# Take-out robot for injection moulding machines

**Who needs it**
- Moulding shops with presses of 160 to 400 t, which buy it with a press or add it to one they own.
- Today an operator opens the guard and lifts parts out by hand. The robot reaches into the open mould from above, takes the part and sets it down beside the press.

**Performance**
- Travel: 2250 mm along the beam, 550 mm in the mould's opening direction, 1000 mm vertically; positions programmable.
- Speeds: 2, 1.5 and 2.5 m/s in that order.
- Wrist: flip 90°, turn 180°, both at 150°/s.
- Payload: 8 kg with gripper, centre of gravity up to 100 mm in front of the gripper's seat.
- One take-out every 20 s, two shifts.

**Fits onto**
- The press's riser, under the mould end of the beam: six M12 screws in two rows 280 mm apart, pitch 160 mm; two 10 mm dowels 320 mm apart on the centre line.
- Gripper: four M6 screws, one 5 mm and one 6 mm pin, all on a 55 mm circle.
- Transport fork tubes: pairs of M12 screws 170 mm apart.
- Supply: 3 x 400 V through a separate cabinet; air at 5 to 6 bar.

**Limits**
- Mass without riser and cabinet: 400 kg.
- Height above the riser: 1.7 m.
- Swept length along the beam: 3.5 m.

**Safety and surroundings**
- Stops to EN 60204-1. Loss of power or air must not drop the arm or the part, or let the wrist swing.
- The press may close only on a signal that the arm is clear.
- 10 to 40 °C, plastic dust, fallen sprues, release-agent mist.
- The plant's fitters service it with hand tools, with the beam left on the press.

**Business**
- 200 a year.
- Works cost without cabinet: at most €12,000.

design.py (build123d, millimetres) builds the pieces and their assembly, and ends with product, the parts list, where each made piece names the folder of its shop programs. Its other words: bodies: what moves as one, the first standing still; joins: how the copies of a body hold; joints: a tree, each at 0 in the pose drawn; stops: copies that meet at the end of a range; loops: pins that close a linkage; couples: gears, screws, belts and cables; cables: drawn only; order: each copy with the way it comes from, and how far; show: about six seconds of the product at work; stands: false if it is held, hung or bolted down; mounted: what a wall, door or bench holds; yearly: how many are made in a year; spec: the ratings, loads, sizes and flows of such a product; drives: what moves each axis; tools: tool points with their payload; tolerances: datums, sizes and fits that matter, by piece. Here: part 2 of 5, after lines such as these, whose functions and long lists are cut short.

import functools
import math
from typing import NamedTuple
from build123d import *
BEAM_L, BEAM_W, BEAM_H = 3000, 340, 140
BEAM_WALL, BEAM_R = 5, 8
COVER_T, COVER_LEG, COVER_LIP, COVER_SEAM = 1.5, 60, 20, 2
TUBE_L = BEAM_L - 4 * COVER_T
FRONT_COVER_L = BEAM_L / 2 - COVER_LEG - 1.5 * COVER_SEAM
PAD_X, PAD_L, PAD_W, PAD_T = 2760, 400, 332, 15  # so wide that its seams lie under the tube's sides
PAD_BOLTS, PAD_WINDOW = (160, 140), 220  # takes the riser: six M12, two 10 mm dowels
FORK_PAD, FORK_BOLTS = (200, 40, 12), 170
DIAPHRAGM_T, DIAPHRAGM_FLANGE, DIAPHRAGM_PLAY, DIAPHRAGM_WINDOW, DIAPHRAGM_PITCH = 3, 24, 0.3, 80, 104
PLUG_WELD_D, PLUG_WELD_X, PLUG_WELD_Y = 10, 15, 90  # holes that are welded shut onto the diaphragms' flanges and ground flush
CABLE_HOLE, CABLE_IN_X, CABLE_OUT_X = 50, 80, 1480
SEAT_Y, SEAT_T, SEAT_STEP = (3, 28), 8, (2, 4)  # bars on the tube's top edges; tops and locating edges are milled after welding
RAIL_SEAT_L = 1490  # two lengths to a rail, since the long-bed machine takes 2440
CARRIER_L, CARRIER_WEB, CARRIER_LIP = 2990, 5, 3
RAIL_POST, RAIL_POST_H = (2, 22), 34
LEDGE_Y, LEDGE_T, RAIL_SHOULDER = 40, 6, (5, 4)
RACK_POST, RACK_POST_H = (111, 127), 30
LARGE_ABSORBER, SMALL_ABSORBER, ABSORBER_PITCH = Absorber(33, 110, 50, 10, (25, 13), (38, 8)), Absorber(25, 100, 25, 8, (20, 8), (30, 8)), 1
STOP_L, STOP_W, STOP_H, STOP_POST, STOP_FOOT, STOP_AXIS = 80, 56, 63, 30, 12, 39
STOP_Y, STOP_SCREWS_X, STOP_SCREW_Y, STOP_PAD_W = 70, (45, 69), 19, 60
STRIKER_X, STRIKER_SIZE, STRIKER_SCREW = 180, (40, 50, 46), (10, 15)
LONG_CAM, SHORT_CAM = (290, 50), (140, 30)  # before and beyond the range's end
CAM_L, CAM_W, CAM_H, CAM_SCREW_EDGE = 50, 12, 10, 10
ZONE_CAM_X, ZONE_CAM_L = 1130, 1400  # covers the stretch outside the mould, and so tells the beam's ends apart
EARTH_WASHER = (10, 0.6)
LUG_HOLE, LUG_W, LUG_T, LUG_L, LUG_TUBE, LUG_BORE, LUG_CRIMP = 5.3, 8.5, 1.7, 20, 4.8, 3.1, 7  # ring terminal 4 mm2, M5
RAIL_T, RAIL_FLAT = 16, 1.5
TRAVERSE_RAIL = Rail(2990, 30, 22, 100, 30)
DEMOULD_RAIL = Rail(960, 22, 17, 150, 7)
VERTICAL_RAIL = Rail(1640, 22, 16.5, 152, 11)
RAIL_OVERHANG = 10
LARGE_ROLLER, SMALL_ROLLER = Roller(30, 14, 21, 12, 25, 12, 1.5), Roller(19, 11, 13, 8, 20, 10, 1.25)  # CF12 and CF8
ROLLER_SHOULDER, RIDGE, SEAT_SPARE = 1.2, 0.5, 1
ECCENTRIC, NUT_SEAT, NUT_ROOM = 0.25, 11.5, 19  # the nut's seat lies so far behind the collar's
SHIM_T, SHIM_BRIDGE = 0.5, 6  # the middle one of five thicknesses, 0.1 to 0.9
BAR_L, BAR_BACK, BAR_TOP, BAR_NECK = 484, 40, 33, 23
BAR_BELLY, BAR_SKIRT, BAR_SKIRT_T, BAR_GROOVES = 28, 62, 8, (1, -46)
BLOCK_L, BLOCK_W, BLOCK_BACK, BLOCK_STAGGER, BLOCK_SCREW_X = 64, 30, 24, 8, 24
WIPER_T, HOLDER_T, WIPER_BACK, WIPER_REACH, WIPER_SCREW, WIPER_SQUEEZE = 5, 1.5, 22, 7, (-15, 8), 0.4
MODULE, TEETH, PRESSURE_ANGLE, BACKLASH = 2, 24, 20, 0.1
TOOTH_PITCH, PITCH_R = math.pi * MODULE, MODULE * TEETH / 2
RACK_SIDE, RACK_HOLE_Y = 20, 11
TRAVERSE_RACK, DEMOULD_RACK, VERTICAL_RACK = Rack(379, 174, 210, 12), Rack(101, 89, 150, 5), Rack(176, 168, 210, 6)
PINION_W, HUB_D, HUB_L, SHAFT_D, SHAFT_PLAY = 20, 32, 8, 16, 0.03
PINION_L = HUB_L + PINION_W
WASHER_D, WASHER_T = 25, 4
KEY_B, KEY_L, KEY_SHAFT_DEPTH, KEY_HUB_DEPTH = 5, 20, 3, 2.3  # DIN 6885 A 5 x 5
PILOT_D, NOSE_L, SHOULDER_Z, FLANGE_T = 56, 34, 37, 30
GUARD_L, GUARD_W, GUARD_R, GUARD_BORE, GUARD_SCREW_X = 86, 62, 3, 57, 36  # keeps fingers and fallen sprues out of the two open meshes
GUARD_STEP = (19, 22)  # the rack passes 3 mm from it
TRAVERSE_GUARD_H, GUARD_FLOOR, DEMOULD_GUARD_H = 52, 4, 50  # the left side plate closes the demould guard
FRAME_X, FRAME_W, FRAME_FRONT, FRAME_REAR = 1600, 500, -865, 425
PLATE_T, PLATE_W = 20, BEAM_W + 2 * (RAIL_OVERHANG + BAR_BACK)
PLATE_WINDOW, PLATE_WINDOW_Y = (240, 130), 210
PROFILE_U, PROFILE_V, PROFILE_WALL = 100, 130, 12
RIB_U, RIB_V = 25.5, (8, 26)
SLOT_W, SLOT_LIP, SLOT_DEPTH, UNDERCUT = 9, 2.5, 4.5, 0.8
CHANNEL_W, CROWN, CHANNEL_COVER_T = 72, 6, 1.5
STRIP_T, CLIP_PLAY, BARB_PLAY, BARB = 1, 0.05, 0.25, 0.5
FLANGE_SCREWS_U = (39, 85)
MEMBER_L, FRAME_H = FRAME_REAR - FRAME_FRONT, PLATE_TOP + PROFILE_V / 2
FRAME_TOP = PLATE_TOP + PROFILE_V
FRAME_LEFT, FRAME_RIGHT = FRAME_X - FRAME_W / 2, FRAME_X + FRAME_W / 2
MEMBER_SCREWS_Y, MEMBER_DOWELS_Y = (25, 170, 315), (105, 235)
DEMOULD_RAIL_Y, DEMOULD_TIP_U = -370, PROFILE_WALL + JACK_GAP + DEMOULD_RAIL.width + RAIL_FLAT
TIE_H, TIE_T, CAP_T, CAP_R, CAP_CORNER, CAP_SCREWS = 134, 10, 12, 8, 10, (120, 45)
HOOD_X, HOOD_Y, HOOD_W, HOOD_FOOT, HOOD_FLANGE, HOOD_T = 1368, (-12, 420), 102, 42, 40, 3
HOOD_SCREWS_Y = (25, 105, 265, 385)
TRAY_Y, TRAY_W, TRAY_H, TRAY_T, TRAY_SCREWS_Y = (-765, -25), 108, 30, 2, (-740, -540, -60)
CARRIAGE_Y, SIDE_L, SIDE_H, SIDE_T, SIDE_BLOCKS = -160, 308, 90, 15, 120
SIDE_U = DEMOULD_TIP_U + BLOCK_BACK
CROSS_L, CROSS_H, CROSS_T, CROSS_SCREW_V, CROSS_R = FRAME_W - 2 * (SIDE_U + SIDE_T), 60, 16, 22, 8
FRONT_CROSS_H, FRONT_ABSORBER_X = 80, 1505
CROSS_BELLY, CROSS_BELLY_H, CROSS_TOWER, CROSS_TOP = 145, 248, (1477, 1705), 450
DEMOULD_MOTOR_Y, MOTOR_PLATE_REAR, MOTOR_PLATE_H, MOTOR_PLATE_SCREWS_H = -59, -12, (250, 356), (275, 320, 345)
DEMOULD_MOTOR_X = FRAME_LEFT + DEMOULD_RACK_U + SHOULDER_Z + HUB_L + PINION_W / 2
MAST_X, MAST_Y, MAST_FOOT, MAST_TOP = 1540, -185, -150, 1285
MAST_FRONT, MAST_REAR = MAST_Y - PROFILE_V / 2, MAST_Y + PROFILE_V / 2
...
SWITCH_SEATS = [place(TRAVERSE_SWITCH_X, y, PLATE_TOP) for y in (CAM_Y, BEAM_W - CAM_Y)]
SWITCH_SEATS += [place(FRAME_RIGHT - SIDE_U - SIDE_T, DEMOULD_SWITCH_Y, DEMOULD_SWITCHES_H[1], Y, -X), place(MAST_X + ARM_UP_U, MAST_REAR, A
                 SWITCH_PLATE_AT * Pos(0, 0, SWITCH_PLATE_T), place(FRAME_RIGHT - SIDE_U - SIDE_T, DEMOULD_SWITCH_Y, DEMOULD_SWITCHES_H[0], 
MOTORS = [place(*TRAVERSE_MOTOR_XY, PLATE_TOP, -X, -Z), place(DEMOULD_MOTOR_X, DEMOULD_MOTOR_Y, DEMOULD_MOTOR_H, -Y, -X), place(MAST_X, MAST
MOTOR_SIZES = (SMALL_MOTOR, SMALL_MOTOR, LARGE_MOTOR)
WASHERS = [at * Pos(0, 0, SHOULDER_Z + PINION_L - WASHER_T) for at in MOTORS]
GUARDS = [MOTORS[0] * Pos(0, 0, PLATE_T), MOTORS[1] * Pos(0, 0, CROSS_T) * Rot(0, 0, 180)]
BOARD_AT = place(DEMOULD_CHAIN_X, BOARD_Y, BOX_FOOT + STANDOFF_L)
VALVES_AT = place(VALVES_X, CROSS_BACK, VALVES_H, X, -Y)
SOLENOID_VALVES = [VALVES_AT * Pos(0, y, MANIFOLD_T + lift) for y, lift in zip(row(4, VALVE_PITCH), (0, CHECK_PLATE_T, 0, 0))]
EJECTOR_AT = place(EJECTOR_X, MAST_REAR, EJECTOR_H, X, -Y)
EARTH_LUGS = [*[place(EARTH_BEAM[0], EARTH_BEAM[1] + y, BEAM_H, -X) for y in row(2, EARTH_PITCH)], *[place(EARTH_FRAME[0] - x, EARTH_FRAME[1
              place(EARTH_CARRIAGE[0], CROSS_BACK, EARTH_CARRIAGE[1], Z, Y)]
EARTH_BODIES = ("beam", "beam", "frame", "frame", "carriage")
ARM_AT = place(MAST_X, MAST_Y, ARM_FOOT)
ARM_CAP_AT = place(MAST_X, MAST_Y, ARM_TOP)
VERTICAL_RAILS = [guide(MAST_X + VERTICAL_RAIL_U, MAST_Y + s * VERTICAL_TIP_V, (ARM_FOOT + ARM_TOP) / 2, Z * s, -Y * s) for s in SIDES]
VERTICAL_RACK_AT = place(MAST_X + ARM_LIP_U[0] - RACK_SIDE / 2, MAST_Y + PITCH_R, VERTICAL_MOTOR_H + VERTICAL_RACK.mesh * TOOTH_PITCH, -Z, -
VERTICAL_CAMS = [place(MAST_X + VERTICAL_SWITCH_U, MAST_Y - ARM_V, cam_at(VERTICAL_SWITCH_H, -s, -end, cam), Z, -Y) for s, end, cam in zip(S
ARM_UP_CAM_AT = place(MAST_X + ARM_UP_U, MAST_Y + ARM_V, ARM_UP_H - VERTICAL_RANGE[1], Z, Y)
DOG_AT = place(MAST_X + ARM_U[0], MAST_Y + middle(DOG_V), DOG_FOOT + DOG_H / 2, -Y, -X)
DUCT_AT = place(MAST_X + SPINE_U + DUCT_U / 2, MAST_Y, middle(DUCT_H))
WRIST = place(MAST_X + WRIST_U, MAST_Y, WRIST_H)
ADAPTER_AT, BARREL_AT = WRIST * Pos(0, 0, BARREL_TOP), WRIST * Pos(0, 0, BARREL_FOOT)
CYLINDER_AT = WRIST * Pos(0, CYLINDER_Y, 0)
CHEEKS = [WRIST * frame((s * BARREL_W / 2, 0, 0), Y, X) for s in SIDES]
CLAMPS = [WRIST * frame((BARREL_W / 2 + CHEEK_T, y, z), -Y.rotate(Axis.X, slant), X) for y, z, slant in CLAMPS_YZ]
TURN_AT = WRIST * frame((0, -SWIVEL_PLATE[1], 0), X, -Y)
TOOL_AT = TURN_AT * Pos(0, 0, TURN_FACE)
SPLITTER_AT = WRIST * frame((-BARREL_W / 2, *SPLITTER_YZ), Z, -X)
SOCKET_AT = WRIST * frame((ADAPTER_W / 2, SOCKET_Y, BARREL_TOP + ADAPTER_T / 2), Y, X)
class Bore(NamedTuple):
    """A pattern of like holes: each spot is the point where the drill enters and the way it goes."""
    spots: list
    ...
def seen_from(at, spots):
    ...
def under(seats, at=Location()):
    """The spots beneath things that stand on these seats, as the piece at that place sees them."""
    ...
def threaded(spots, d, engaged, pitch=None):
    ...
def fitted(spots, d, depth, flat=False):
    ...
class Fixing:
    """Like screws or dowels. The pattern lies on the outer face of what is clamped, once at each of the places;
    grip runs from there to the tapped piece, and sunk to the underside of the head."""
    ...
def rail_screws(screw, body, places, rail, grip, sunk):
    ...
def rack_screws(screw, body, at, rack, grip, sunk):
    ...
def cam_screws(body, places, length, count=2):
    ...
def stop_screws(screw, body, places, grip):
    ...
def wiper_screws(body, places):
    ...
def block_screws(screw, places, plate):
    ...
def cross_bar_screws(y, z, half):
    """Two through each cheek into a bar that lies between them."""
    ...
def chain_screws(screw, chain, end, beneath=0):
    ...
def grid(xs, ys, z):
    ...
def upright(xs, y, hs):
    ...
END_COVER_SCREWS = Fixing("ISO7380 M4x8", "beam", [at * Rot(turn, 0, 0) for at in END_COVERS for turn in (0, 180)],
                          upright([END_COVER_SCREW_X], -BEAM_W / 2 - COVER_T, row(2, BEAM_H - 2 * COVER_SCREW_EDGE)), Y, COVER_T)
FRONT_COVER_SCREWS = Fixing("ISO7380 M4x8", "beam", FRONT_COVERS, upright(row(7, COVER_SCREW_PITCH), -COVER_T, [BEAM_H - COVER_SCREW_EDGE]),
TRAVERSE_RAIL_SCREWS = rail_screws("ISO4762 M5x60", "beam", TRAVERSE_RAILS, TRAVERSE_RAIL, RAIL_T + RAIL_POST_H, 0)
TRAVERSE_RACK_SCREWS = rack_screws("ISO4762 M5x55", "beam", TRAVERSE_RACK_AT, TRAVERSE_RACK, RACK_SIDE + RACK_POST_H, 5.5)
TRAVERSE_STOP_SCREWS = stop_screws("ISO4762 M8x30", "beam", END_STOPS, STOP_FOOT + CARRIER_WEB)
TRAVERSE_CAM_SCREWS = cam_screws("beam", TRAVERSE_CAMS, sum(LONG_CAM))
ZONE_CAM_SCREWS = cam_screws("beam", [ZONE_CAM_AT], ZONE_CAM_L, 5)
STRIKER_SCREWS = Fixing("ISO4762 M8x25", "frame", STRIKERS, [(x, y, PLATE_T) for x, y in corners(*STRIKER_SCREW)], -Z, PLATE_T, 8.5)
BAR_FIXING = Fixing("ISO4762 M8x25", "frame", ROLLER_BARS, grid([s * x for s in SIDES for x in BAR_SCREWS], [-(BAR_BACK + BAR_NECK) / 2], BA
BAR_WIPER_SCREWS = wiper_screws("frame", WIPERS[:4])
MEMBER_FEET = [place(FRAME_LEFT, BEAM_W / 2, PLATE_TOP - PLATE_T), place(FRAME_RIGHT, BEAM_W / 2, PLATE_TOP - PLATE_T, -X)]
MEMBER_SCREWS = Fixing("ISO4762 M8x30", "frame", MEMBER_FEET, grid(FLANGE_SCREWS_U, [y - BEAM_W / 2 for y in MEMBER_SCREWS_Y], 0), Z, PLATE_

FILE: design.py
MEMBER_DOWELS = Fixing("ISO2338 8x20", "frame", MEMBER_FEET, grid(FLANGE_SCREWS_U[:1], [y - BEAM_W / 2 for y in MEMBER_DOWELS_Y], 0), Z, PLATE_T, 8)
DEMOULD_RAIL_SCREWS = rail_screws("ISO4762 M5x20", "frame", DEMOULD_RAILS, DEMOULD_RAIL, RAIL_T, 5.5)
JACK_SCREWS = Fixing("ISO4026 M6x8", "frame", DEMOULD_RAILS, [(x, DEMOULD_TIP_U - SLOT_DEPTH, 0) for x in row(4, 2 * DEMOULD_RAIL.pitch)], -Y, 0)
DEMOULD_RACK_SCREWS = Fixing("ISO4762 M6x12", "frame", [DEMOULD_RACK_AT], [(x, MODULE - RACK_SIDE - PROFILE_WALL, 0) for x in DEMOULD_RACK.screws], Y, PROFILE_WALL, 6.5)
DEMOULD_CAM_SCREWS = cam_screws("frame", DEMOULD_CAMS, sum(SHORT_CAM))
DEMOULD_STOP_SCREWS = stop_screws("ISO4762 M8x25", "frame", [DEMOULD_STOP_AT], STOP_FOOT)
TIE_SCREWS = Fixing("ISO4762 M6x16", "frame", [at * Rot(0, 0, turn) for at in TIE_PLATES for turn in (0, 180)],
                    grid([u - FRAME_W / 2 for u in FLANGE_SCREWS_U], row(2, PROFILE_V - PROFILE_WALL), TIE_T), -Z, TIE_T, 6.5)
END_CAP_SCREWS = Fixing("ISO4762 M5x16", "frame", TIE_PLATES[:1], [(x, y, 0) for x, y in corners(*CAP_SCREWS)], Z, TIE_T)
HOOD_SCREWS = Fixing("ISO7380 M5x10", "frame", [ORIGIN], grid([FRAME_LEFT + FLANGE_SCREWS_U[0]], HOOD_SCREWS_Y, FRAME_TOP + HOOD_T), -Z, HOOD_T)
TRAY_SCREWS = Fixing("ISO7380 M4x8", "frame", [ORIGIN], grid([FRAME_LEFT + u for u in FLANGE_SCREWS_U], TRAY_SCREWS_Y, FRAME_TOP + TRAY_T), -Z, TRAY_T)
MOTOR_SCREWS = [Fixing("ISO4762 M6x40", body, [at], [(x, y, -FLANGE_T) for x, y in corners(m.bolts, m.bolts)], Z, FLANGE_T)
                for body, at, m in zip(("frame", "carriage", "carriage"), MOTORS, MOTOR_SIZES)]
GUARD_SCREWS = [Fixing("ISO4762 M5x20", body, [at], grid(row(2, 2 * GUARD_SCREW_X), [0], -plate), Z, plate, plate - 10.5)
                for body, at, plate in zip(("frame", "carriage"), GUARDS, (PLATE_T, CROSS_T))]
PINION_SCREWS = [Fixing("ISO10642 M5x16", f"{chain.name} pinion", [at], [(0, 0, WASHER_T)], -Z, WASHER_T + 0.5) for chain, at in zip(CHAINS, WASHERS)]

DEMOULD_BLOCK_SCREWS = block_screws("ISO4762 M6x20", DEMOULD_BLOCKS, SIDE_T)
LOWER_BLOCK_SCREWS, UPPER_BLOCK_SCREWS = block_screws("ISO4762 M6x16", VERTICAL_BLOCKS[::2], GUIDE_T), block_screws("ISO4762 M6x20", VERTICAL_BLOCKS[1::2], CROSS_T)
BLOCK_WIPER_SCREWS = wiper_screws("carriage", WIPERS[4:])
CROSS_SCREWS = Fixing("ISO4762 M6x20", "carriage", [place(FRAME_X + s * (FRAME_W / 2 - SIDE_U), y, FRAME_H, Y, -X * s) for y in (MAST_FRONT - CROSS_T / 2, MAST_REAR + CROSS_T / 2) for s in SIDES],
                      grid([0], row(2, 2 * CROSS_SCREW_V), 0), Z, SIDE_T, 6.5)
MAST_SCREWS_X = [MAST_X + u for u in FLANGE_SCREWS_U]
FRONT_MAST_SCREWS = Fixing("ISO4762 M8x20", "carriage", [ORIGIN], upright(MAST_SCREWS_X, MAST_FRONT - CROSS_T, MAST_SCREWS_FRONT_H), Y, CROSS_T, 8)
REAR_MAST_SCREWS = Fixing("ISO4762 M8x20", "carriage", [ORIGIN], upright(MAST_SCREWS_X, CROSS_BACK, MAST_SCREWS_REAR_H), -Y, CROSS_T, 8)
MAST_DOWELS = Fixing("ISO2338 8x20", "carriage", [ORIGIN], upright(MAST_SCREWS_X, CROSS_BACK, [MAST_DOWEL_H]), -Y, CROSS_T, 4)
MOTOR_PLATE_SCREWS = Fixing("ISO4762 M8x30", "carriage", [ORIGIN], upright([DEMOULD_MOTOR_X - CROSS_T / 2], MAST_REAR, MOTOR_PLATE_SCREWS_H), Y, CROSS_T)
GUIDE_SCREWS = [Fixing("ISO4762 M6x16", "carriage", [at], grid([GUIDE_SCREW_U], GUIDE_SCREWS_H, -s * GUIDE_T), Z * s, GUIDE_T, 6.5) for s, at in zip(SIDES, GUIDE_PLATES)]
MAST_STOP_SCREWS = Fixing("ISO7380 M6x20", "carriage", MAST_STOPS, upright([SLOT_DEPTH], MAST_STOP_SCREW_V, row(2, 2 * MAST_STOP_SCREW)), X, PROFILE_WALL - SLOT_DEPTH)
MAST_STOP_TIES = [Fixing("ISO10642 M8x25", "carriage", MAST_STOPS, upright([MAST_STOP_TIE_U], s * PROFILE_V / 2, row(2, 2 * MAST_STOP_SCREW)), -Y * s, PROFILE_WALL) for s in SIDES]
FOOT_PLATE_SCREWS = Fixing("ISO7380 M4x12", "carriage", [FOOT_PLATE_AT], grid(FOOT_SCREW[:1], row(2, 2 * FOOT_SCREW[1]), 0), Z, FOOT_PLATE_T)
SWITCH_PLATE_SCREWS = Fixing("ISO4762 M5x16", "carriage", [SWITCH_PLATE_AT], grid([FLANGE_SCREWS_U[0] - VERTICAL_SWITCH_U], row(2, 2 * SWITCH_PLATE_SCREW), SWITCH_PLATE_T), -Z, SWITCH_PLATE_T)
BRACKET_FIXING = Fixing("ISO4762 M6x16", "carriage", [ORIGIN], upright(BRACKET_SCREWS[0], CROSS_BACK + BRACKET_T, BRACKET_SCREWS[1]), -Y, BRACKET_T)
VALVE_SCREWS = Fixing("ISO7380 M5x12", "carriage", [VALVES_AT], [(x, y, -BRACKET_T) for x, y in corners(*VALVES_SCREWS)], Z, BRACKET_T)
SOLENOID_SCREWS = Fixing("ISO4762 M4x30", "carriage", SOLENOID_VALVES[:1] + SOLENOID_VALVES[2:], grid(row(2, 2 * VALVE_SCREW_X), [0], VALVE_SIZE[2]), -Z, VALVE_SIZE[2])
CHECK_PLATE_SCREWS = Fixing("ISO4762 M4x40", "carriage", [SOLENOID_VALVES[1]], grid(row(2, 2 * VALVE_SCREW_X), [0], VALVE_SIZE[2]), -Z, VALVE_SIZE[2] + CHECK_PLATE_T)
EJECTOR_FIXING = Fixing("ISO4762 M4x20", "carriage", [EJECTOR_AT], [(x, y, EJECTOR_SIZE[2]) for x, y in EJECTOR_SCREWS], -Z, EJECTOR_SIZE[2], 38)
BOX_SCREWS = Fixing("ISO7380 M4x8", "carriage", [ORIGIN], grid([DEMOULD_CHAIN_X + s * BOX_SCREWS_X for s in SIDES], BOX_SCREWS_Y, BOX_FOOT + BOX_T), -Z, BOX_T)
BOARD_SCREWS = Fixing("ISO7045 M3x6", "carriage", [BOARD_AT], [(x, y, BOARD_T) for x, y in corners(*BOARD_HOLES)], -Z, BOARD_T)
LID_SCREWS = Fixing("ISO7380 M4x8", "carriage", [ORIGIN], grid([DEMOULD_CHAIN_X + s * LID_SCREWS_X for s in SIDES], LID_SCREWS_Y, BOX_FOOT + BOX_H + LID_T), -Z, LID_T)
LID_EAR_FIXING = Fixing("ISO7380 M4x8", "carriage", [ORIGIN], [(MAST_X + LID_EAR_SCREW[0], MAST_FRONT - LID_T, LID_EAR_SCREW[1])], Y, LID_T)
OUTRIGGER_FIXING = Fixing("ISO4762 M6x16", "carriage", [ORIGIN], upright(OUTRIGGER_SCREWS[0], CROSS_BACK + OUTRIGGER_T, OUTRIGGER_SCREWS[1]), -Y, OUTRIGGER_T)
CHAIN_POST_SCREWS = Fixing("ISO7380 M5x10", "carriage", [place(CHAIN_POST_X, MAST_Y, OUTRIGGER_H)], [(0, y, h) for y, h in corners(*CHAIN_POST_SCREW)], X, CHAIN_POST_T)

VERTICAL_RAIL_SCREWS = rail_screws("ISO4762 M5x20", "arm", VERTICAL_RAILS, VERTICAL_RAIL, RAIL_T, 5.5)
VERTICAL_RACK_SCREWS = rack_screws("ISO4762 M6x20", "arm", VERTICAL_RACK_AT, VERTICAL_RACK, RACK_SIDE, 9.5)
VERTICAL_CAM_SCREWS = [cam_screws("arm", [at], length) for at, length in zip((*VERTICAL_CAMS, ARM_UP_CAM_AT), (sum(LONG_CAM), sum(SHORT_CAM), CAM_L))]
ARM_CAP_SCREWS = Fixing("ISO10642 M4x12", "arm", [ARM_CAP_AT], [(u, v, ARM_CAP_T) for u, v in ARM_END_SCREWS], -Z, ARM_CAP_T)
DOG_FIXING = Fixing("ISO4762 M6x35", "arm", [DOG_AT], grid([middle(DOG_V) - v for v in DOG_SCREWS[0]], row(2, 2 * DOG_SCREWS[1]), ARM_U[0] - DOG_U), -Z, ARM_U[0] - DOG_U, 9.5)
DUCT_SCREWS = Fixing("ISO7380 M5x10", "arm", [DUCT_AT], upright([DUCT_WALL - DUCT_U / 2], 0, row(3, DUCT_SCREW_PITCH)), -X, DUCT_WALL)
CHAIN_PLATE_SCREWS = Fixing("ISO7380 M5x10", "arm", [ORIGIN], upright([MAST_X + SPINE_U + CHAIN_PLATE_T], MAST_Y, CHAIN_PLATE_SCREWS_H), -X, CHAIN_PLATE_T)
ADAPTER_SCREWS = Fixing("ISO4762 M8x25", "arm", [ARM_AT], [(u, v, -ADAPTER_T) for u, v in ARM_END_SCREWS], Z, ADAPTER_T, 8.5)
BARREL_FIXING = Fixing("ISO4762 M6x25", "arm", [ADAPTER_AT], [(s * x, y, ADAPTER_T) for x, y in BARREL_SCREWS for s in SIDES], -Z, ADAPTER_T, 6.5)
CHEEK_FIXINGS = [Fixing("ISO4762 M6x20", "arm", [at], grid(*CHEEK_SCREWS, s * CHEEK_T), -Z * s, CHEEK_T, 6.5) for at, s in zip(CHEEKS, SIDES)]
CHEEK_PINS = [Fixing("ISO2338 6x16", "arm", [at], [(y, z, s * CHEEK_T) for y, z in CHEEK_DOWELS], -Z * s, CHEEK_T, 8) for at, s in zip(CHEEKS, SIDES)]
BRIDGE_SCREWS, YOKE_BAR_SCREWS = cross_bar_screws(0, BRIDGE_Z, BRIDGE_SCREW_Z), cross_bar_screws(middle(YOKE_BAR_Y), 0, YOKE_BAR_SCREW_Z)
YOKE_SCREWS = Fixing("ISO4762 M5x30", "arm", [WRIST], upright(row(2, 2 * YOKE_SCREW_X), CHEEK_REAR, [0]), -Y, extent(YOKE_BAR_Y))
CLAMP_SCREWS = Fixing("ISO4762 M4x20", "arm", CLAMPS, grid([0], row(2, 2 * CLAMP_SCREW), CLAMP_SIZE[2]), -Z, CLAMP_SIZE[2])
SPLITTER_SCREWS = Fixing("ISO4762 M4x25", "arm", [SPLITTER_AT], grid(row(2, 2 * SPLITTER_SCREW), [0], SPLITTER_SIZE[2]), -Z, SPLITTER_SIZE[2])
SOCKET_SCREWS = Fixing("ISO4762 M4x12", "arm", [SOCKET_AT], grid(row(2, 2 * SOCKET_SCREW), [0], 4), -Z, 4)
PISTON_SCREW = Fixing("ISO4762 M6x20", "piston", [CYLINDER_AT], [(0, 0, PISTON_Z + PISTON_L)], -Z, PISTON_L - PISTON_RECESS, 6.5)
TURN_SCREWS = Fixing("ISO4762 M5x45", "swivel", [TURN_AT], [(x, y, TURN_L) for x, y in corners(TURN_SCREW, TURN_SCREW)], -Z, TURN_L, 7)
TOOL_SCREWS = Fixing("ISO10642 M4x16", "tool", [TOOL_AT], [Vector(TURN_PCD / 2, 0, TOOL_T).rotate(Axis.Z, angle) for angle in range(0, 360, 90)], -Z, TOOL_T)

CHAIN_SCREWS = {
    "traverse": [chain_screws("ISO7380 M5x16", TRAVERSE_CHAIN, end) for end in (0, 1)],
    "demould": [chain_screws("ISO7380 M4x16", DEMOULD_CHAIN, 0, TRAY_T), chain_screws("ISO7380 M4x12", DEMOULD_CHAIN, 1)],
    "vertical": [chain_screws("ISO7380 M4x12", VERTICAL_CHAIN, 0), chain_screws("ISO7380 M4x16", VERTICAL_CHAIN, 1, CHAIN_PLATE_T)],
}
EARTH_SCREWS = [Fixing("ISO7380 M5x10", body, [at], [(0, 0, LUG_T + EARTH_WASHER[1])], -Z, LUG_T + EARTH_WASHER[1]) for body, at in zip(EARTH_BODIES, EARTH_LUGS)]
HOOD_NUTS, BOX_NUTS = CHAIN_SCREWS["traverse"][1].nut_seats(HOOD_T), LID_SCREWS.nut_seats(BOX_T) + CHAIN_SCREWS["demould"][1].nut_seats(BOX_T)


@functools.cache
def cutter(d, depth, tap, pitch, thread, flat, sink, fit):
    mouth = (tap or d) / 2
    rim = [(sink / 2, 0), (mouth, mouth - sink / 2)] if sink else [(mouth, 0)]
    core = [(mouth, -thread), (d / 2, -thread)] if tap else []
    with BuildPart() as tool:
        with BuildSketch(Plane.XZ):
            Polygon((0, 0), (0, -depth - DRILL_POINT * d * (not flat)), (d / 2, -depth), *core[::-1], *rim[::-1], align=None)
        revolve(axis=Axis.Z)
    return tool.part


def drill(bores):
    """Cuts the patterns of holes from the piece that is being built."""
    for bore in bores:
        tool = cutter(*bore[1:])
        with Locations(*[facing(point, -way) for point, way in bore.spots]):
            add(tool, mode=Mode.SUBTRACT)


def outline(*points):
    """A polygon through the points, whichever way round they run."""
    turn = sum(a[0] * b[1] - b[0] * a[1] for a, b in zip(points, points[1:] + points[:1]))
    return Polygon(*(points if turn > 0 else points[::-1]), align=None)


def mirrored(half):
    """Points on one side of the x axis, and their twins on the other."""
    return [*half, *[(x, -y) for x, y in half[::-1] if y]]


def between(xs, ys, mode=Mode.ADD):
    with Locations((middle(xs), middle(ys))):
        return Rectangle(abs(extent(xs)), abs(extent(ys)), mode=mode)


def folded(points, t):
    """The section of a sheet whose middle runs through the points, bent at an inside radius of t."""
    with BuildSketch() as section:
        with BuildLine():
            FilletPolyline(*points, radius=1.5 * t)
        trace(line_width=t)
    return section.sketch


def turned(half):
    """A piece revolved about Z from (radius, z) points."""
    with BuildPart() as piece:
        with BuildSketch(Plane.XZ):
            outline(*half)
        revolve(axis=Axis.Z)
    return piece.part


# ================================================================ beam
def pad_holes(z, t):
    """The riser's threads and dowel holes, through a wall whose underside lies at z."""
    return (threaded([(Vector(p), Z) for p in grid(row(3, PAD_BOLTS[0]), row(2, 2 * PAD_BOLTS[1]), z)], 12, t + 1)
            + fitted([(Vector(s * PAD_BOLTS[0], 0, z), Z) for s in SIDES], 10, t + 2))


PLUG_WELDS = [(Vector(y, s * BEAM_H / 2, PLUG_WELD_X), -Y * s) for s in SIDES for y in row(2, 2 * PLUG_WELD_Y)] + [(Vector(s * BEAM_W / 2, y, PLUG_WELD_X), -X * s) for s in SIDES for y in row(2, BEAM_H / 3)]
BEAM_OPENINGS = [Bore(seen_from(BEAM_AT, [(point_on(at, point), way_on(at, way)) for at in BEAM_SECTIONS for point, way in PLUG_WELDS]), PLUG_WELD_D, BEAM_WALL + 1),
                 Bore(under(BEAM_GROMMETS, BEAM_AT), CABLE_HOLE, BEAM_WALL + 1)]
BEAM_THREADS = ([bore for fixing in (END_COVER_SCREWS, FRONT_COVER_SCREWS, *EARTH_SCREWS[:2], CHAIN_SCREWS["traverse"][0]) for bore in fixing.tapped(BEAM_AT)]
                + [bore for fixing in (TRAVERSE_RAIL_SCREWS, TRAVERSE_RACK_SCREWS, TRAVERSE_STOP_SCREWS) for bore in fixing.tapped(BEAM_AT, wall=BEAM_WALL, under=SEAT_T)]
                + [bore._replace(spots=seen_from(PAD_AT.inverse() * BEAM_AT, bore.spots)) for bore in pad_holes(PAD_T, BEAM_WALL)])


def make_beam():
    with BuildPart() as beam:
        with BuildSketch(Plane.YZ):
            RectangleRounded(BEAM_W, BEAM_H, BEAM_R)
            RectangleRounded(BEAM_W - 2 * BEAM_WALL, BEAM_H - 2 * BEAM_WALL, BEAM_R - BEAM_WALL, mode=Mode.SUBTRACT)
        extrude(amount=TUBE_L / 2, both=True)
        drill(BEAM_OPENINGS + BEAM_THREADS)
    return beam.part


DIAPHRAGM_HOLES = [Bore([(X * x, Z) for x in row(3, DIAPHRAGM_PITCH)], DIAPHRAGM_WINDOW, DIAPHRAGM_T + 0.5, flat=True)]  # the cables pass the middle one


def make_diaphragm():
    """A pan whose four flanges lie against the tube's walls; its corners are open."""
    t = DIAPHRAGM_T
    wide, high = ((size - t) / 2 - BEAM_WALL - DIAPHRAGM_PLAY for size in (BEAM_W, BEAM_H))
    with BuildPart() as pan:
        with BuildSketch(Plane.YZ):
            add(folded([(-high, DIAPHRAGM_FLANGE), (-high, t / 2), (high, t / 2), (high, DIAPHRAGM_FLANGE)], t))
        extrude(amount=wide - 2.5 * t, both=True)
        with BuildSketch(Plane.XZ):
            add(folded([(-wide, DIAPHRAGM_FLANGE), (-wide, t / 2), (wide, t / 2), (wide, DIAPHRAGM_FLANGE)], t))
        extrude(amount=high - 2.5 * t, both=True)
        drill(DIAPHRAGM_HOLES)
    return pan.part


PAD_HOLES, PAD_OPENING = pad_holes(0, PAD_T), [Bore([(Z * PAD_T, -Z)], PAD_WINDOW, 2 * PAD_T, flat=True)]


def pad_outline():
    with BuildSketch() as plate:
        RectangleRounded(PAD_L, PAD_W, PAD_T)
    return plate.sketch


def make_mounting_pad():
    with BuildPart() as pad:
        extrude(pad_outline(), amount=PAD_T)
        drill(PAD_HOLES + PAD_OPENING)
    return pad.part


FORK_PAD_HOLES = threaded([(Vector(x, 0, FORK_PAD[2]), -Z) for x in row(2, FORK_BOLTS)], 12, FORK_PAD[2] + 1)


def make_fork_pad():
    with BuildPart() as pad:
        Box(*FORK_PAD, align=ON)
        drill(FORK_PAD_HOLES)
    return pad.part

RAIL_SEAT_HOLES = [bore._replace(spots=[spot for spot in bore.spots if abs(spot[0].X) < RAIL_SEAT_L / 2]) for bore in TRAVERSE_RAIL_SCREWS.tapped(RAIL_SEATS[0], 0)]
RACK_SEAT_HOLES = TRAVERSE_RACK_SCREWS.tapped(RACK_SEAT_AT)
STOP_PAD_HOLES = TRAVERSE_STOP_SCREWS.tapped(STOP_PADS[0], 0)


def make_rail_seat():
    with BuildPart() as seat:
        with BuildSketch(Plane.YZ):
            between(SEAT_Y, (0, SEAT_T))
            between((SEAT_Y[0], SEAT_Y[0] + SEAT_STEP[0]), (SEAT_T - SEAT_STEP[1], SEAT_T), Mode.SUBTRACT)
        extrude(amount=RAIL_SEAT_L / 2, both=True)
        drill(RAIL_SEAT_HOLES)
    return seat.part


def flat_seat(length, width, holes):
    with BuildPart() as seat:
        Box(length, width, SEAT_T, align=ON)
        drill(holes)
    return seat.part


def make_rack_seat():
    return flat_seat(TRAVERSE_RACK.length, extent(RACK_POST), RACK_SEAT_HOLES)


def make_stop_pad():
    return flat_seat(STOP_L, STOP_PAD_W, STOP_PAD_HOLES)


END_COVER_HOLES = END_COVER_SCREWS.clear(END_COVERS[0], 0, 1)


def make_end_cover():
    with BuildPart() as cover:
        with BuildSketch():
            add(folded(mirrored([(COVER_LEG, (BEAM_W + COVER_T) / 2), (COVER_T / 2, (BEAM_W + COVER_T) / 2)]), COVER_T))
        extrude(amount=BEAM_H / 2, both=True)
        drill(END_COVER_HOLES)
    return cover.part


FRONT_COVER_HOLES = FRONT_COVER_SCREWS.clear(FRONT_COVERS[0], 0)


def front_cover(lip_length):
    with BuildPart() as cover:
        with BuildSketch(Plane.YZ.offset(-FRONT_COVER_L / 2)):
            add(folded([(-COVER_T / 2, BEAM_H), (-COVER_T / 2, -COVER_T / 2), (COVER_LIP, -COVER_T / 2)], COVER_T))
        extrude(amount=lip_length)
        with BuildSketch(Plane.XZ):
            between(row(2, FRONT_COVER_L), (3 * COVER_T, BEAM_H))
        extrude(amount=COVER_T)
        drill(FRONT_COVER_HOLES)
    return cover.part


def make_near_front_cover():
    return front_cover(FRONT_COVER_L)


def make_far_front_cover():
    """Its lip ends before the mounting pad and its seam."""
    return front_cover(PAD_X - PAD_L / 2 - 10 - (BEAM_L + COVER_SEAM) / 2)


def carrier_section(with_rack):
    with BuildSketch() as section:
        between((RAIL_POST[0], RACK_POST[1] if with_rack else LEDGE_Y), (0, CARRIER_WEB))
        between(RAIL_POST, (0, RAIL_POST_H))
        between((RAIL_POST[0], LEDGE_Y), (RAIL_POST_H - LEDGE_T, RAIL_POST_H))
        between((RAIL_POST[0] + CARRIER_WEB, RAIL_POST[1] - CARRIER_WEB), (CARRIER_WEB, RAIL_POST_H - LEDGE_T), Mode.SUBTRACT)
        if with_rack:
            between(RACK_POST, (0, RACK_POST_H))
            between((RACK_POST[0] + 4, RACK_POST[1] - 4), (CARRIER_WEB, RACK_POST_H - LEDGE_T), Mode.SUBTRACT)
        fillet(section.vertices(), 0.8)
        between((RAIL_POST[0], SEAT_Y[0] + SEAT_STEP[0]), (-CARRIER_LIP, CARRIER_WEB))  # the lip bears on the seat's milled edge
        back = RAIL_FLAT + TRAVERSE_RAIL.width - RAIL_OVERHANG
        between((back, back + RAIL_SHOULDER[0]), (RAIL_POST_H, RAIL_POST_H + RAIL_SHOULDER[1]))
    return section.sketch


def carrier(with_rack, holes):
    with BuildPart() as piece:
        with BuildSketch(Plane.YZ):
            add(carrier_section(with_rack))
        extrude(amount=CARRIER_L / 2, both=True)
        drill(holes)
    return piece.part


FRONT_CARRIER_HOLES = (TRAVERSE_RAIL_SCREWS.clear(CARRIERS[0], 0, start=RAIL_T) + TRAVERSE_RACK_SCREWS.clear(CARRIERS[0], start=RACK_SIDE)
                       + TRAVERSE_STOP_SCREWS.clear(CARRIERS[0], start=STOP_FOOT) + TRAVERSE_CAM_SCREWS.tapped(CARRIERS[0]))
REAR_CARRIER_HOLES = TRAVERSE_RAIL_SCREWS.clear(CARRIERS[1], 1, start=RAIL_T) + ZONE_CAM_SCREWS.tapped(CARRIERS[1])


def make_front_carrier():
    return carrier(True, FRONT_CARRIER_HOLES)


def make_rear_carrier():
    return carrier(False, REAR_CARRIER_HOLES)


def v_rail(rail, holes):
    with BuildPart() as piece:
        with BuildSketch(Plane.YZ):
            outline(*mirrored([(RAIL_FLAT, RAIL_FLAT), (RAIL_T / 2, RAIL_T / 2), (RAIL_FLAT + rail.width, RAIL_T / 2)]))
        extrude(amount=rail.length / 2, both=True)
        drill(holes)
    return piece.part


TRAVERSE_RAIL_HOLES = TRAVERSE_RAIL_SCREWS.clear(TRAVERSE_RAILS[0], 0, through=RAIL_T)
DEMOULD_RAIL_HOLES = DEMOULD_RAIL_SCREWS.clear(DEMOULD_RAILS[0], 0)
VERTICAL_RAIL_HOLES = VERTICAL_RAIL_SCREWS.clear(VERTICAL_RAILS[0], 0)


def make_traverse_rail():
    return v_rail(TRAVERSE_RAIL, TRAVERSE_RAIL_HOLES)


def make_demould_rail():
    return v_rail(DEMOULD_RAIL, DEMOULD_RAIL_HOLES)


def make_vertical_rail():
    return v_rail(VERTICAL_RAIL, VERTICAL_RAIL_HOLES)


def rack_gaps(first, last, pitch_line):
    """The gaps of a rack along X whose teeth point to +Y, with one at x = 0."""
    depth = 1.25 * MODULE
    lean, quarter = depth * math.tan(math.radians(PRESSURE_ANGLE)), TOOTH_PITCH / 4
    gap = ((-quarter - lean, depth), (lean - quarter, -depth), (quarter - lean, -depth), (quarter + lean, depth))
    flanks = [(k * TOOTH_PITCH + x, pitch_line + y) for k in range(first, last + 1) for x, y in gap]
    with BuildSketch() as gaps:
        outline(*flanks, *[(x, y + MODULE) for x, y in (flanks[-1], flanks[0])])
    return gaps.sketch


def straight_rack(rack, holes):
    with BuildPart() as piece:
        with BuildSketch(Plane.XY.offset(-RACK_SIDE / 2)):
            between((0, rack.length), (MODULE - RACK_SIDE, MODULE))
            add(rack_gaps(0, rack.teeth, 0), mode=Mode.SUBTRACT)
        extrude(amount=RACK_SIDE)
        drill(holes)
    return piece.part


TRAVERSE_RACK_HOLES = TRAVERSE_RACK_SCREWS.clear(TRAVERSE_RACK_AT, through=RACK_SIDE)
DEMOULD_RACK_HOLES = DEMOULD_RACK_SCREWS.tapped(DEMOULD_RACK_AT)
VERTICAL_RACK_HOLES = VERTICAL_RACK_SCREWS.clear(VERTICAL_RACK_AT)


def make_traverse_rack():
    return straight_rack(TRAVERSE_RACK, TRAVERSE_RACK_HOLES)


def make_demould_rack():
    return straight_rack(DEMOULD_RACK, DEMOULD_RACK_HOLES)


def make_vertical_rack():
    return straight_rack(VERTICAL_RACK, VERTICAL_RACK_HOLES)


def absorber_thread(spots, absorber, length):
    return [bore._replace(flat=True) for bore in threaded(spots, absorber.d, length + 1, ABSORBER_PITCH)]


END_STOP_HOLES, DEMOULD_STOP_HOLES = (DEMOULD_STOP_SCREWS.clear(DEMOULD_STOP_AT) + absorber_thread(under([STOP_NUT_SEAT]), absorber, STOP_POST) for absorber in (LARGE_ABSORBER, SMALL_ABSORBER))


def absorber_stop(holes):
    with BuildPart() as stop:
        with BuildSketch(Plane.XZ):
            between((0, STOP_L), (0, STOP_FOOT))
            between((0, STOP_POST), (0, STOP_H))
        extrude(amount=STOP_W / 2, both=True)
        drill(holes)
    return stop.part


def make_end_stop():
    return absorber_stop(END_STOP_HOLES)


def make_demould_stop():
    return absorber_stop(DEMOULD_STOP_HOLES)


def switch_cam(length, holes):
    with BuildPart() as cam:
        Box(length, CAM_W, CAM_H, align=ON)
        drill(holes)
    return cam.part


LONG_CAM_HOLES, SHORT_CAM_HOLES = TRAVERSE_CAM_SCREWS.clear(TRAVERSE_CAMS[0], 0), DEMOULD_CAM_SCREWS.clear(DEMOULD_CAMS[0], 0)
CAM_HOLES, ZONE_CAM_HOLES = VERTICAL_CAM_SCREWS[2].clear(ARM_UP_CAM_AT), ZONE_CAM_SCREWS.clear(ZONE_CAM_AT)


def make_long_cam():
    return switch_cam(sum(LONG_CAM), LONG_CAM_HOLES)


def make_short_cam():
    return switch_cam(sum(SHORT_CAM), SHORT_CAM_HOLES)


def make_cam():
    return switch_cam(CAM_L, CAM_HOLES)


def make_zone_cam():
    return switch_cam(ZONE_CAM_L, ZONE_CAM_HOLES)


# ================================================================ traverse carriage and frame
def pilot(motor, at, depth):
    """The seat of a gearmotor's nose."""
    return fitted(seen_from(at, [(motor.position, way_on(motor, Z))]), PILOT_D, depth, flat=True)


CARRIAGE_PLATE_HOLES = (BAR_FIXING.clear(PLATE_AT) + MEMBER_SCREWS.clear(PLATE_AT) + MEMBER_DOWELS.clear(PLATE_AT) + MOTOR_SCREWS[0].tapped(PLATE_AT) + GUARD_SCREWS[0].clear(PLATE_AT)
                        + DEMOULD_STOP_SCREWS.tapped(PLATE_AT, wall=PLATE_T) + STRIKER_SCREWS.clear(PLATE_AT) + EARTH_SCREWS[2].tapped(PLATE_AT) + EARTH_SCREWS[3].tapped(PLATE_AT)
                        + threaded(under(SWITCH_SEATS[:2], PLATE_AT), 12, PLATE_T + 1, 1) + pilot(MOTORS[0], PLATE_AT, PLATE_T + 0.5))


def carriage_plate_outline():
    with BuildSketch() as plate:
        RectangleRounded(FRAME_W, PLATE_W, 3)
        with Locations((0, PLATE_WINDOW_Y - BEAM_W / 2)):
            RectangleRounded(*PLATE_WINDOW, PLATE_T, mode=Mode.SUBTRACT)
    return plate.sketch


def make_carriage_plate():
    with BuildPart() as plate:
        extrude(carriage_plate_outline(), amount=PLATE_T)
        drill(CARRIAGE_PLATE_HOLES)
    return plate.part


STRIKER_HOLES = STRIKER_SCREWS.tapped(STRIKERS[0], 0)


def make_striker():
    with BuildPart() as striker:
        Box(*STRIKER_SIZE, align=UNDER)
        drill(STRIKER_HOLES)
    return striker.part


def guard_holes(depth):
    return GUARD_SCREWS[0].tapped(GUARDS[0]) + [Bore([(Vector(), Z)], GUARD_BORE, depth, flat=True)]


TRAVERSE_GUARD_HOLES, DEMOULD_GUARD_HOLES = guard_holes(TRAVERSE_GUARD_H - GUARD_FLOOR), guard_holes(DEMOULD_GUARD_H + 0.5)


def guard_outline():
    with BuildSketch() as block:
        RectangleRounded(GUARD_L, GUARD_W, GUARD_R)
    return block.sketch


def pinion_guard(height, holes):
    with BuildPart() as guard:
        extrude(guard_outline(), amount=height)
        with BuildSketch(Plane.YZ):
            between((GUARD_STEP[0], GUARD_W / 2), (GUARD_STEP[1], height))
        extrude(amount=GUARD_L / 2, both=True, mode=Mode.SUBTRACT)
        drill(holes)
    return guard.part


def make_traverse_guard():
    return pinion_guard(TRAVERSE_GUARD_H, TRAVERSE_GUARD_HOLES)


def make_demould_guard():
    return pinion_guard(DEMOULD_GUARD_H, DEMOULD_GUARD_HOLES)


def stud_holes(seats, roller, engaged):
    """The reamed seat is deeper than the stud's plain length, so that the collar is drawn onto its face."""
    return fitted(under(seats), roller.stud, roller.plain + SEAT_SPARE) + threaded(under(seats), roller.stud, engaged, roller.pitch)


def roller_bar_section():
    slope, inner = BAR_NECK - RIDGE, BAR_SKIRT_T - BAR_BACK
    with BuildSketch() as section:
        outline((-2 * RIDGE, RIDGE), (-BAR_NECK, slope), (-BAR_NECK, BAR_TOP), (-BAR_BACK, BAR_TOP), (-BAR_BACK, -BAR_SKIRT), (inner, -BAR_SKIRT),
                (inner, -BAR_BELLY), (-BAR_NECK, -BAR_BELLY), (-BAR_NECK, -slope), (-2 * RIDGE, -RIDGE))
        with Locations(*[(-BAR_BACK, z) for z in BAR_GROOVES]):
            Rectangle(6, 6, mode=Mode.SUBTRACT)
    return section.sketch


ROLLER_BAR_HOLES = stud_holes(BAR_SEATS, LARGE_ROLLER, LARGE_ROLLER.stud_l) + BAR_FIXING.tapped(ROLLER_BARS[0], 0) + BAR_WIPER_SCREWS.tapped(ROLLER_BARS[0], 0, 1)


def make_roller_bar():
    with BuildPart() as bar:
        with BuildSketch(Plane.YZ):
            add(roller_bar_section())
        extrude(amount=BAR_L / 2, both=True)
        drill(ROLLER_BAR_HOLES)
    return bar.part


def roller_block_section():
    with BuildSketch() as section:
        outline(*mirrored([(-2 * RIDGE, RIDGE), (-RIDGE - BLOCK_W / 2, BLOCK_W / 2), (-BLOCK_BACK, BLOCK_W / 2)]))
    return section.sketch


BLOCK_THREADS = DEMOULD_BLOCK_SCREWS.tapped(BLOCKS[0], 0) + BLOCK_WIPER_SCREWS.tapped(BLOCKS[0], 0)
ROLLER_BLOCK_HOLES = stud_holes(BLOCK_SEATS, SMALL_ROLLER, BLOCK_W) + BLOCK_THREADS
ECCENTRIC_BLOCK_HOLES = stud_holes(BLOCK_SEATS[:1], SMALL_ROLLER, BLOCK_W) + fitted(under(BLOCK_SEATS[1:]), SMALL_ROLLER.stud, BLOCK_W) + BLOCK_THREADS


def make_roller_block():
    with BuildPart() as block:
        with BuildSketch(Plane.YZ):
            add(roller_block_section())
        extrude(amount=BLOCK_L / 2, both=True)
        drill(ROLLER_BLOCK_HOLES)
    return block.part


def make_eccentric_block():
    """One stud passes right through, to a nut in a slot across the block's corner. The back is cut down by the shim."""
    with BuildPart() as block:
        with BuildSketch(Plane.YZ):
            add(roller_block_section())
        extrude(amount=BLOCK_L / 2, both=True)
        with Locations(NUT_AT):
            Box(NUT_ROOM, 2 * BLOCK_W, BLOCK_W, align=ON, mode=Mode.SUBTRACT)
        with Locations(SHIM_AT):
            Box(BLOCK_L, BLOCK_W, SHIM_T, align=ON, mode=Mode.SUBTRACT)
        drill(ECCENTRIC_BLOCK_HOLES)
    return block.part


SHIM_HOLES = UPPER_BLOCK_SCREWS.clear(BLOCKS[ECCENTRIC_BLOCKS[0]] * SHIM_AT, 0, start=CROSS_T, through=CROSS_T + SHIM_T)


def make_shim():
    """Its notch clears both studs' ends and the nut."""
    with BuildPart() as shim:
        with BuildSketch():
            Rectangle(BLOCK_L, BLOCK_W)
            with Locations((0, SHIM_BRIDGE)):
                Rectangle(2 * BLOCK_STAGGER + NUT_ROOM, BLOCK_W, mode=Mode.SUBTRACT)
        extrude(amount=SHIM_T)
        drill(SHIM_HOLES)
    return shim.part


def wiper_points(gap):
    """Round a rail's V, at that gap from it."""
    tip = WIPER_REACH - gap
    return mirrored([(RAIL_FLAT - gap, RAIL_FLAT + gap / 2), (tip, WIPER_REACH + gap / 2), (tip, WIPER_REACH + 3), (tip + WIPER_REACH + 3 - BLOCK_W / 2, BLOCK_W / 2), (-WIPER_BACK, BLOCK_W / 2)])


WIPER_HOLES = BAR_WIPER_SCREWS.clear(WIPERS[0], 0)


def wiper_plate(gap, t):
    with BuildPart() as plate:
        with BuildSketch():
            outline(*wiper_points(gap))
        extrude(amount=t)
        drill(WIPER_HOLES)
    return plate.part


def make_wiper():
    return wiper_plate(-WIPER_SQUEEZE, WIPER_T)


def make_wiper_holder():
    return wiper_plate(1, HOLDER_T)


def make_pinion():
    base, root, tip = PITCH_R * math.cos(math.radians(PRESSURE_ANGLE)), PITCH_R - 1.25 * MODULE, PITCH_R + MODULE
    step = 2 * math.pi / TEETH

    def involute(r):
        return math.tan(math.acos(base / r)) - math.acos(base / r)

    def flank(r, middle_angle, side):
        angle = middle_angle + side * ((TOOTH_PITCH / 2 - BACKLASH) / (2 * PITCH_R) + involute(PITCH_R) - involute(max(r, base)))
        return r * math.cos(angle), r * math.sin(angle)

    with BuildPart() as pinion:
        Cylinder(HUB_D / 2, HUB_L, align=ON)
        with BuildSketch(Plane.XY.offset(HUB_L)):
            with BuildLine():
                for angle in (k * step for k in range(TEETH)):
                    for side in SIDES:
                        Line(flank(root, angle, side), flank(base, angle, side))
                        ThreePointArc(*[flank(r, angle, side) for r in (base, PITCH_R, tip)])
                    ThreePointArc(*[flank(tip, angle, side) for side in (-1, 0, 1)])
                    ThreePointArc(flank(root, angle, 1), flank(root, angle + step / 2, 0), flank(root, angle + step, -1))
            make_face()
        extrude(amount=PINION_W)
        drill(fitted([(Vector(), Z)], SHAFT_D, PINION_L, flat=True) + [Bore([(Z * PINION_L, -Z)], WASHER_D + 1, WASHER_T, flat=True)])
        with BuildSketch():
            between((0, SHAFT_D / 2 + KEY_HUB_DEPTH), row(2, KEY_B))
        extrude(amount=PINION_L, mode=Mode.SUBTRACT)
    return pinion.part


PINION_WASHER_HOLES = PINION_SCREWS[0].clear(WASHERS[0])


def make_pinion_washer():
    with BuildPart() as washer:
        Cylinder(WASHER_D / 2, WASHER_T, align=ON)
        chamfer(washer.edges().group_by(Axis.Z)[-1], LEAD_IN)
        drill(PINION_WASHER_HOLES)
    return washer.part


def undercut_slot(width):
    """A slot for a clip-in cover, its mouth at y = 0."""
    with BuildSketch() as slot:
        between(row(2, width), (-SLOT_DEPTH, 1))
        between(row(2, width + 2 * UNDERCUT), (-SLOT_DEPTH, -SLOT_LIP))
    return slot.sketch


@functools.cache
def profile_section():
    """The open profile of the frame's members and the mast."""
    slot, channel = undercut_slot(SLOT_W), undercut_slot(CHANNEL_W)
    with BuildSketch() as section:
        between((0, PROFILE_U), row(2, PROFILE_V))
        between((PROFILE_WALL, PROFILE_U), row(2, PROFILE_V - 2 * PROFILE_WALL), Mode.SUBTRACT)
        fillet(section.vertices(), 2)
        between((PROFILE_WALL, RIB_U), RIB_V)
        with Locations(*SLOTS):
            add(slot, mode=Mode.SUBTRACT)
        with Locations(CHANNEL):
            add(channel, mode=Mode.SUBTRACT)
    return section.sketch


def open_profile(length, holes):
    with BuildPart() as profile:
        extrude(profile_section(), amount=length)
        drill(holes)
    return profile.part


def member_holes(i):
    at, wall = MEMBERS[i], PROFILE_WALL - SLOT_DEPTH
    return (MEMBER_SCREWS.tapped(at, i, wall=PROFILE_WALL) + MEMBER_DOWELS.tapped(at, i, wall=PROFILE_WALL) + DEMOULD_RAIL_SCREWS.tapped(at, i) + TIE_SCREWS.tapped(at, i, 3 - i)
            + JACK_SCREWS.tapped(at, i, wall=wall) + DEMOULD_RAIL_SCREWS.access(at, 8.8, (PROFILE_V - RAIL_T) / 2 - SLOT_DEPTH, wall, i))


LEFT_MEMBER_HOLES = member_holes(0) + DEMOULD_RACK_SCREWS.clear(MEMBERS[0]) + HOOD_SCREWS.tapped(MEMBERS[0]) + TRAY_SCREWS.tapped(MEMBERS[0]) + CHAIN_SCREWS["demould"][0].tapped(MEMBERS[0])
RIGHT_MEMBER_HOLES = member_holes(1) + DEMOULD_CAM_SCREWS.tapped(MEMBERS[1], wall=PROFILE_WALL)


def make_left_member():
    return open_profile(MEMBER_L, LEFT_MEMBER_HOLES)


def make_right_member():
    return open_profile(MEMBER_L, RIGHT_MEMBER_HOLES)


def clip_leg(width, t):
    """The barbed leg of a clip-in cover on the side x > 0, from the mouth down to the foot."""
    edge, catch, foot = width / 2 - CLIP_PLAY, -SLOT_LIP - BARB_PLAY, BARB_PLAY - SLOT_DEPTH
    return [(edge, 0), (edge, catch), (width / 2 + BARB, catch), (edge - 0.1, foot), (edge - t, foot)]


def strip_section():
    half = clip_leg(SLOT_W, STRIP_T) + [(SLOT_W / 2 - CLIP_PLAY - STRIP_T, -STRIP_T)]
    with BuildSketch() as section:
        outline(*half, *[(-x, y) for x, y in half[::-1]])
    return section.sketch


def channel_cover_section():
    leg = clip_leg(CHANNEL_W, CHANNEL_COVER_T)
    leg.append((leg[-1][0], -1))
    other = [(-x, y) for x, y in leg]
    with BuildSketch() as section:
        with BuildLine():
            Polyline(*leg)
            Polyline(*other)
            ThreePointArc(leg[0], (0, CROWN), other[0])
            ThreePointArc(leg[-1], (0, CROWN - CHANNEL_COVER_T), other[-1])
        make_face()
    return section.sketch


def cut_length(section, length):
    with BuildPart() as piece:
        extrude(section, amount=length, dir=Z)
    return piece.part


def make_member_strip():
    return cut_length(strip_section(), MEMBER_L)


def make_mast_strip():
    return cut_length(strip_section(), MAST_TOP - MAST_FOOT)


def make_member_cover():
    return cut_length(channel_cover_section(), MEMBER_L)


def make_upper_mast_cover():
    return cut_length(channel_cover_section(), UPPER_COVER_L)


def make_lower_mast_cover():
    return cut_length(channel_cover_section(), LOWER_COVER_L)


def tie_plate(holes):
    with BuildPart() as plate:
        with BuildSketch():
            RectangleRounded(FRAME_W, TIE_H, CAP_CORNER)
        extrude(amount=TIE_T)
        drill(holes)
    return plate.part


REAR_TIE_PLATE_HOLES = TIE_SCREWS.clear(TIE_PLATES[1], 2, 3)
FRONT_TIE_PLATE_HOLES = TIE_SCREWS.clear(TIE_PLATES[0], 0, 1) + END_CAP_SCREWS.clear(TIE_PLATES[0])


def make_front_tie_plate():
    return tie_plate(FRONT_TIE_PLATE_HOLES)


def make_rear_tie_plate():
    return tie_plate(REAR_TIE_PLATE_HOLES)


END_CAP_HOLES = END_CAP_SCREWS.tapped(END_CAP_AT)


def end_cap_outline():
    with BuildSketch() as cap:
        RectangleRounded(FRAME_W, TIE_H, CAP_CORNER)
    return cap.sketch


def make_end_cap():
    with BuildPart() as cap:
        extrude(end_cap_outline(), amount=CAP_T)
        fillet(cap.edges().group_by(Axis.Z)[-1], CAP_R)
        drill(END_CAP_HOLES)
    return cap.part


HOOD_H = HOOD_TOP - FRAME_TOP
HOOD_HOLES = HOOD_SCREWS.clear(HOOD_AT) + HOOD_SCREWS.access(HOOD_AT, 11, HOOD_H - HOOD_T, HOOD_T) + CHAIN_SCREWS["traverse"][1].clinched(HOOD_AT)


def make_hood():
    t, front = HOOD_T, HOOD_Y[0]
    with BuildPart() as hood:
        with BuildSketch(Plane.XZ.offset(-HOOD_Y[1])):
            add(folded([(HOOD_FOOT, t / 2), (t / 2, t / 2), (t / 2, HOOD_H - t / 2), (HOOD_W, HOOD_H - t / 2)], t))
        extrude(amount=extent(HOOD_Y) - 3 * t)
        with BuildSketch(Plane.XY.offset(3 * t)):
            add(folded([(t / 2, front + 6 * t), (t / 2, front + t / 2), (HOOD_FLANGE, front + t / 2)], t))
        extrude(amount=HOOD_H - 6 * t)
        drill(HOOD_HOLES)
    return hood.part


def channel_points(width, leg, t):
    """The middle line of a U whose back lies on x = 0."""
    return mirrored([(leg, (width - t) / 2), (t / 2, (width - t) / 2)])


TRAY_HOLES = TRAY_SCREWS.clear(TRAY_AT) + CHAIN_SCREWS["demould"][0].clear(TRAY_AT, start=DEMOULD_CHAIN.floor)


def make_tray():
    with BuildPart() as tray:
        with BuildSketch(Plane.ZX):
            add(folded(channel_points(TRAY_W, TRAY_H, TRAY_T), TRAY_T))
        extrude(amount=extent(TRAY_Y) / 2, both=True)
        drill(TRAY_HOLES)
    return tray.part


# ================================================================ demould carriage and mast
def side_plate(holes):
    with BuildPart() as plate:
        Box(SIDE_L, SIDE_H, SIDE_T, align=ON)
        drill(holes)
    return plate.part


LEFT_SIDE_PLATE_HOLES = DEMOULD_BLOCK_SCREWS.clear(SIDE_PLATES[0], 0, 1) + CROSS_SCREWS.clear(SIDE_PLATES[0], 0, 2)
RIGHT_SIDE_PLATE_HOLES = DEMOULD_BLOCK_SCREWS.clear(SIDE_PLATES[1], 2, 3) + CROSS_SCREWS.clear(SIDE_PLATES[1], 1, 3) + threaded(under(SWITCH_SEATS[2::3], SIDE_PLATES[1]), 12, SIDE_T + 1, 1)


def make_left_side_plate():
    return side_plate(LEFT_SIDE_PLATE_HOLES)


def make_right_side_plate():
    return side_plate(RIGHT_SIDE_PLATE_HOLES)


FRONT_CROSS_PLATE_HOLES = (FRONT_MAST_SCREWS.clear(FRONT_CROSS_AT) + CROSS_SCREWS.tapped(FRONT_CROSS_AT, 0, 1) + UPPER_BLOCK_SCREWS.clear(FRONT_CROSS_AT, 0)
                           + absorber_thread([(Vector(FRONT_ABSORBER_X - FRAME_X, 0, CROSS_T), -Z)], SMALL_ABSORBER, CROSS_T))

def front_cross_plate_outline():
    with BuildSketch() as plate:
        Rectangle(CROSS_L, CROSS_H)
        Rectangle(2 * CROSS_BELLY, FRONT_CROSS_H)
        fillet(plate.vertices().filter_by(lambda v: abs(v.X) < CROSS_L / 2 - 1 and abs(v.Y) < FRONT_CROSS_H / 2 - 1), CROSS_R)
        with Locations((MAST_X + middle(SPANNER_WAY_U) - FRAME_X, BLOCK_STAGGER)):
            RectangleRounded(extent(SPANNER_WAY_U), NUT_ROOM, 8, mode=Mode.SUBTRACT)
    return plate.sketch


def make_front_cross_plate():
    with BuildPart() as plate:
        extrude(front_cross_plate_outline(), amount=CROSS_T)
        drill(FRONT_CROSS_PLATE_HOLES)
    return plate.part


REAR_CROSS_PLATE_HOLES = (REAR_MAST_SCREWS.clear(REAR_CROSS_AT) + MAST_DOWELS.clear(REAR_CROSS_AT) + MOTOR_PLATE_SCREWS.clear(REAR_CROSS_AT) + CROSS_SCREWS.tapped(REAR_CROSS_AT, 2, 3)
                          + BRACKET_FIXING.tapped(REAR_CROSS_AT, wall=CROSS_T) + OUTRIGGER_FIXING.tapped(REAR_CROSS_AT, wall=CROSS_T)
                          + EJECTOR_FIXING.tapped(REAR_CROSS_AT) + EARTH_SCREWS[4].tapped(REAR_CROSS_AT) + UPPER_BLOCK_SCREWS.clear(REAR_CROSS_AT, 1))


def rear_cross_plate_outline():
    with BuildSketch() as plate:
        Rectangle(CROSS_L, CROSS_H)
        between(row(2, 2 * CROSS_BELLY), (CROSS_BELLY_H - FRAME_H, 0))
        between([x - FRAME_X for x in CROSS_TOWER], (0, CROSS_TOP - FRAME_H))
        fillet(plate.vertices().filter_by(lambda v: abs(v.X) < CROSS_L / 2 - 1), CROSS_R)
    return plate.sketch


def make_rear_cross_plate():
    with BuildPart() as plate:
        extrude(rear_cross_plate_outline(), amount=CROSS_T)
        drill(REAR_CROSS_PLATE_HOLES)
    return plate.part


MOTOR_PLATE_HOLES = MOTOR_SCREWS[1].tapped(MOTORS[1]) + GUARD_SCREWS[1].clear(MOTORS[1]) + MOTOR_PLATE_SCREWS.tapped(MOTORS[1]) + pilot(MOTORS[1], MOTORS[1], CROSS_T + 0.5)
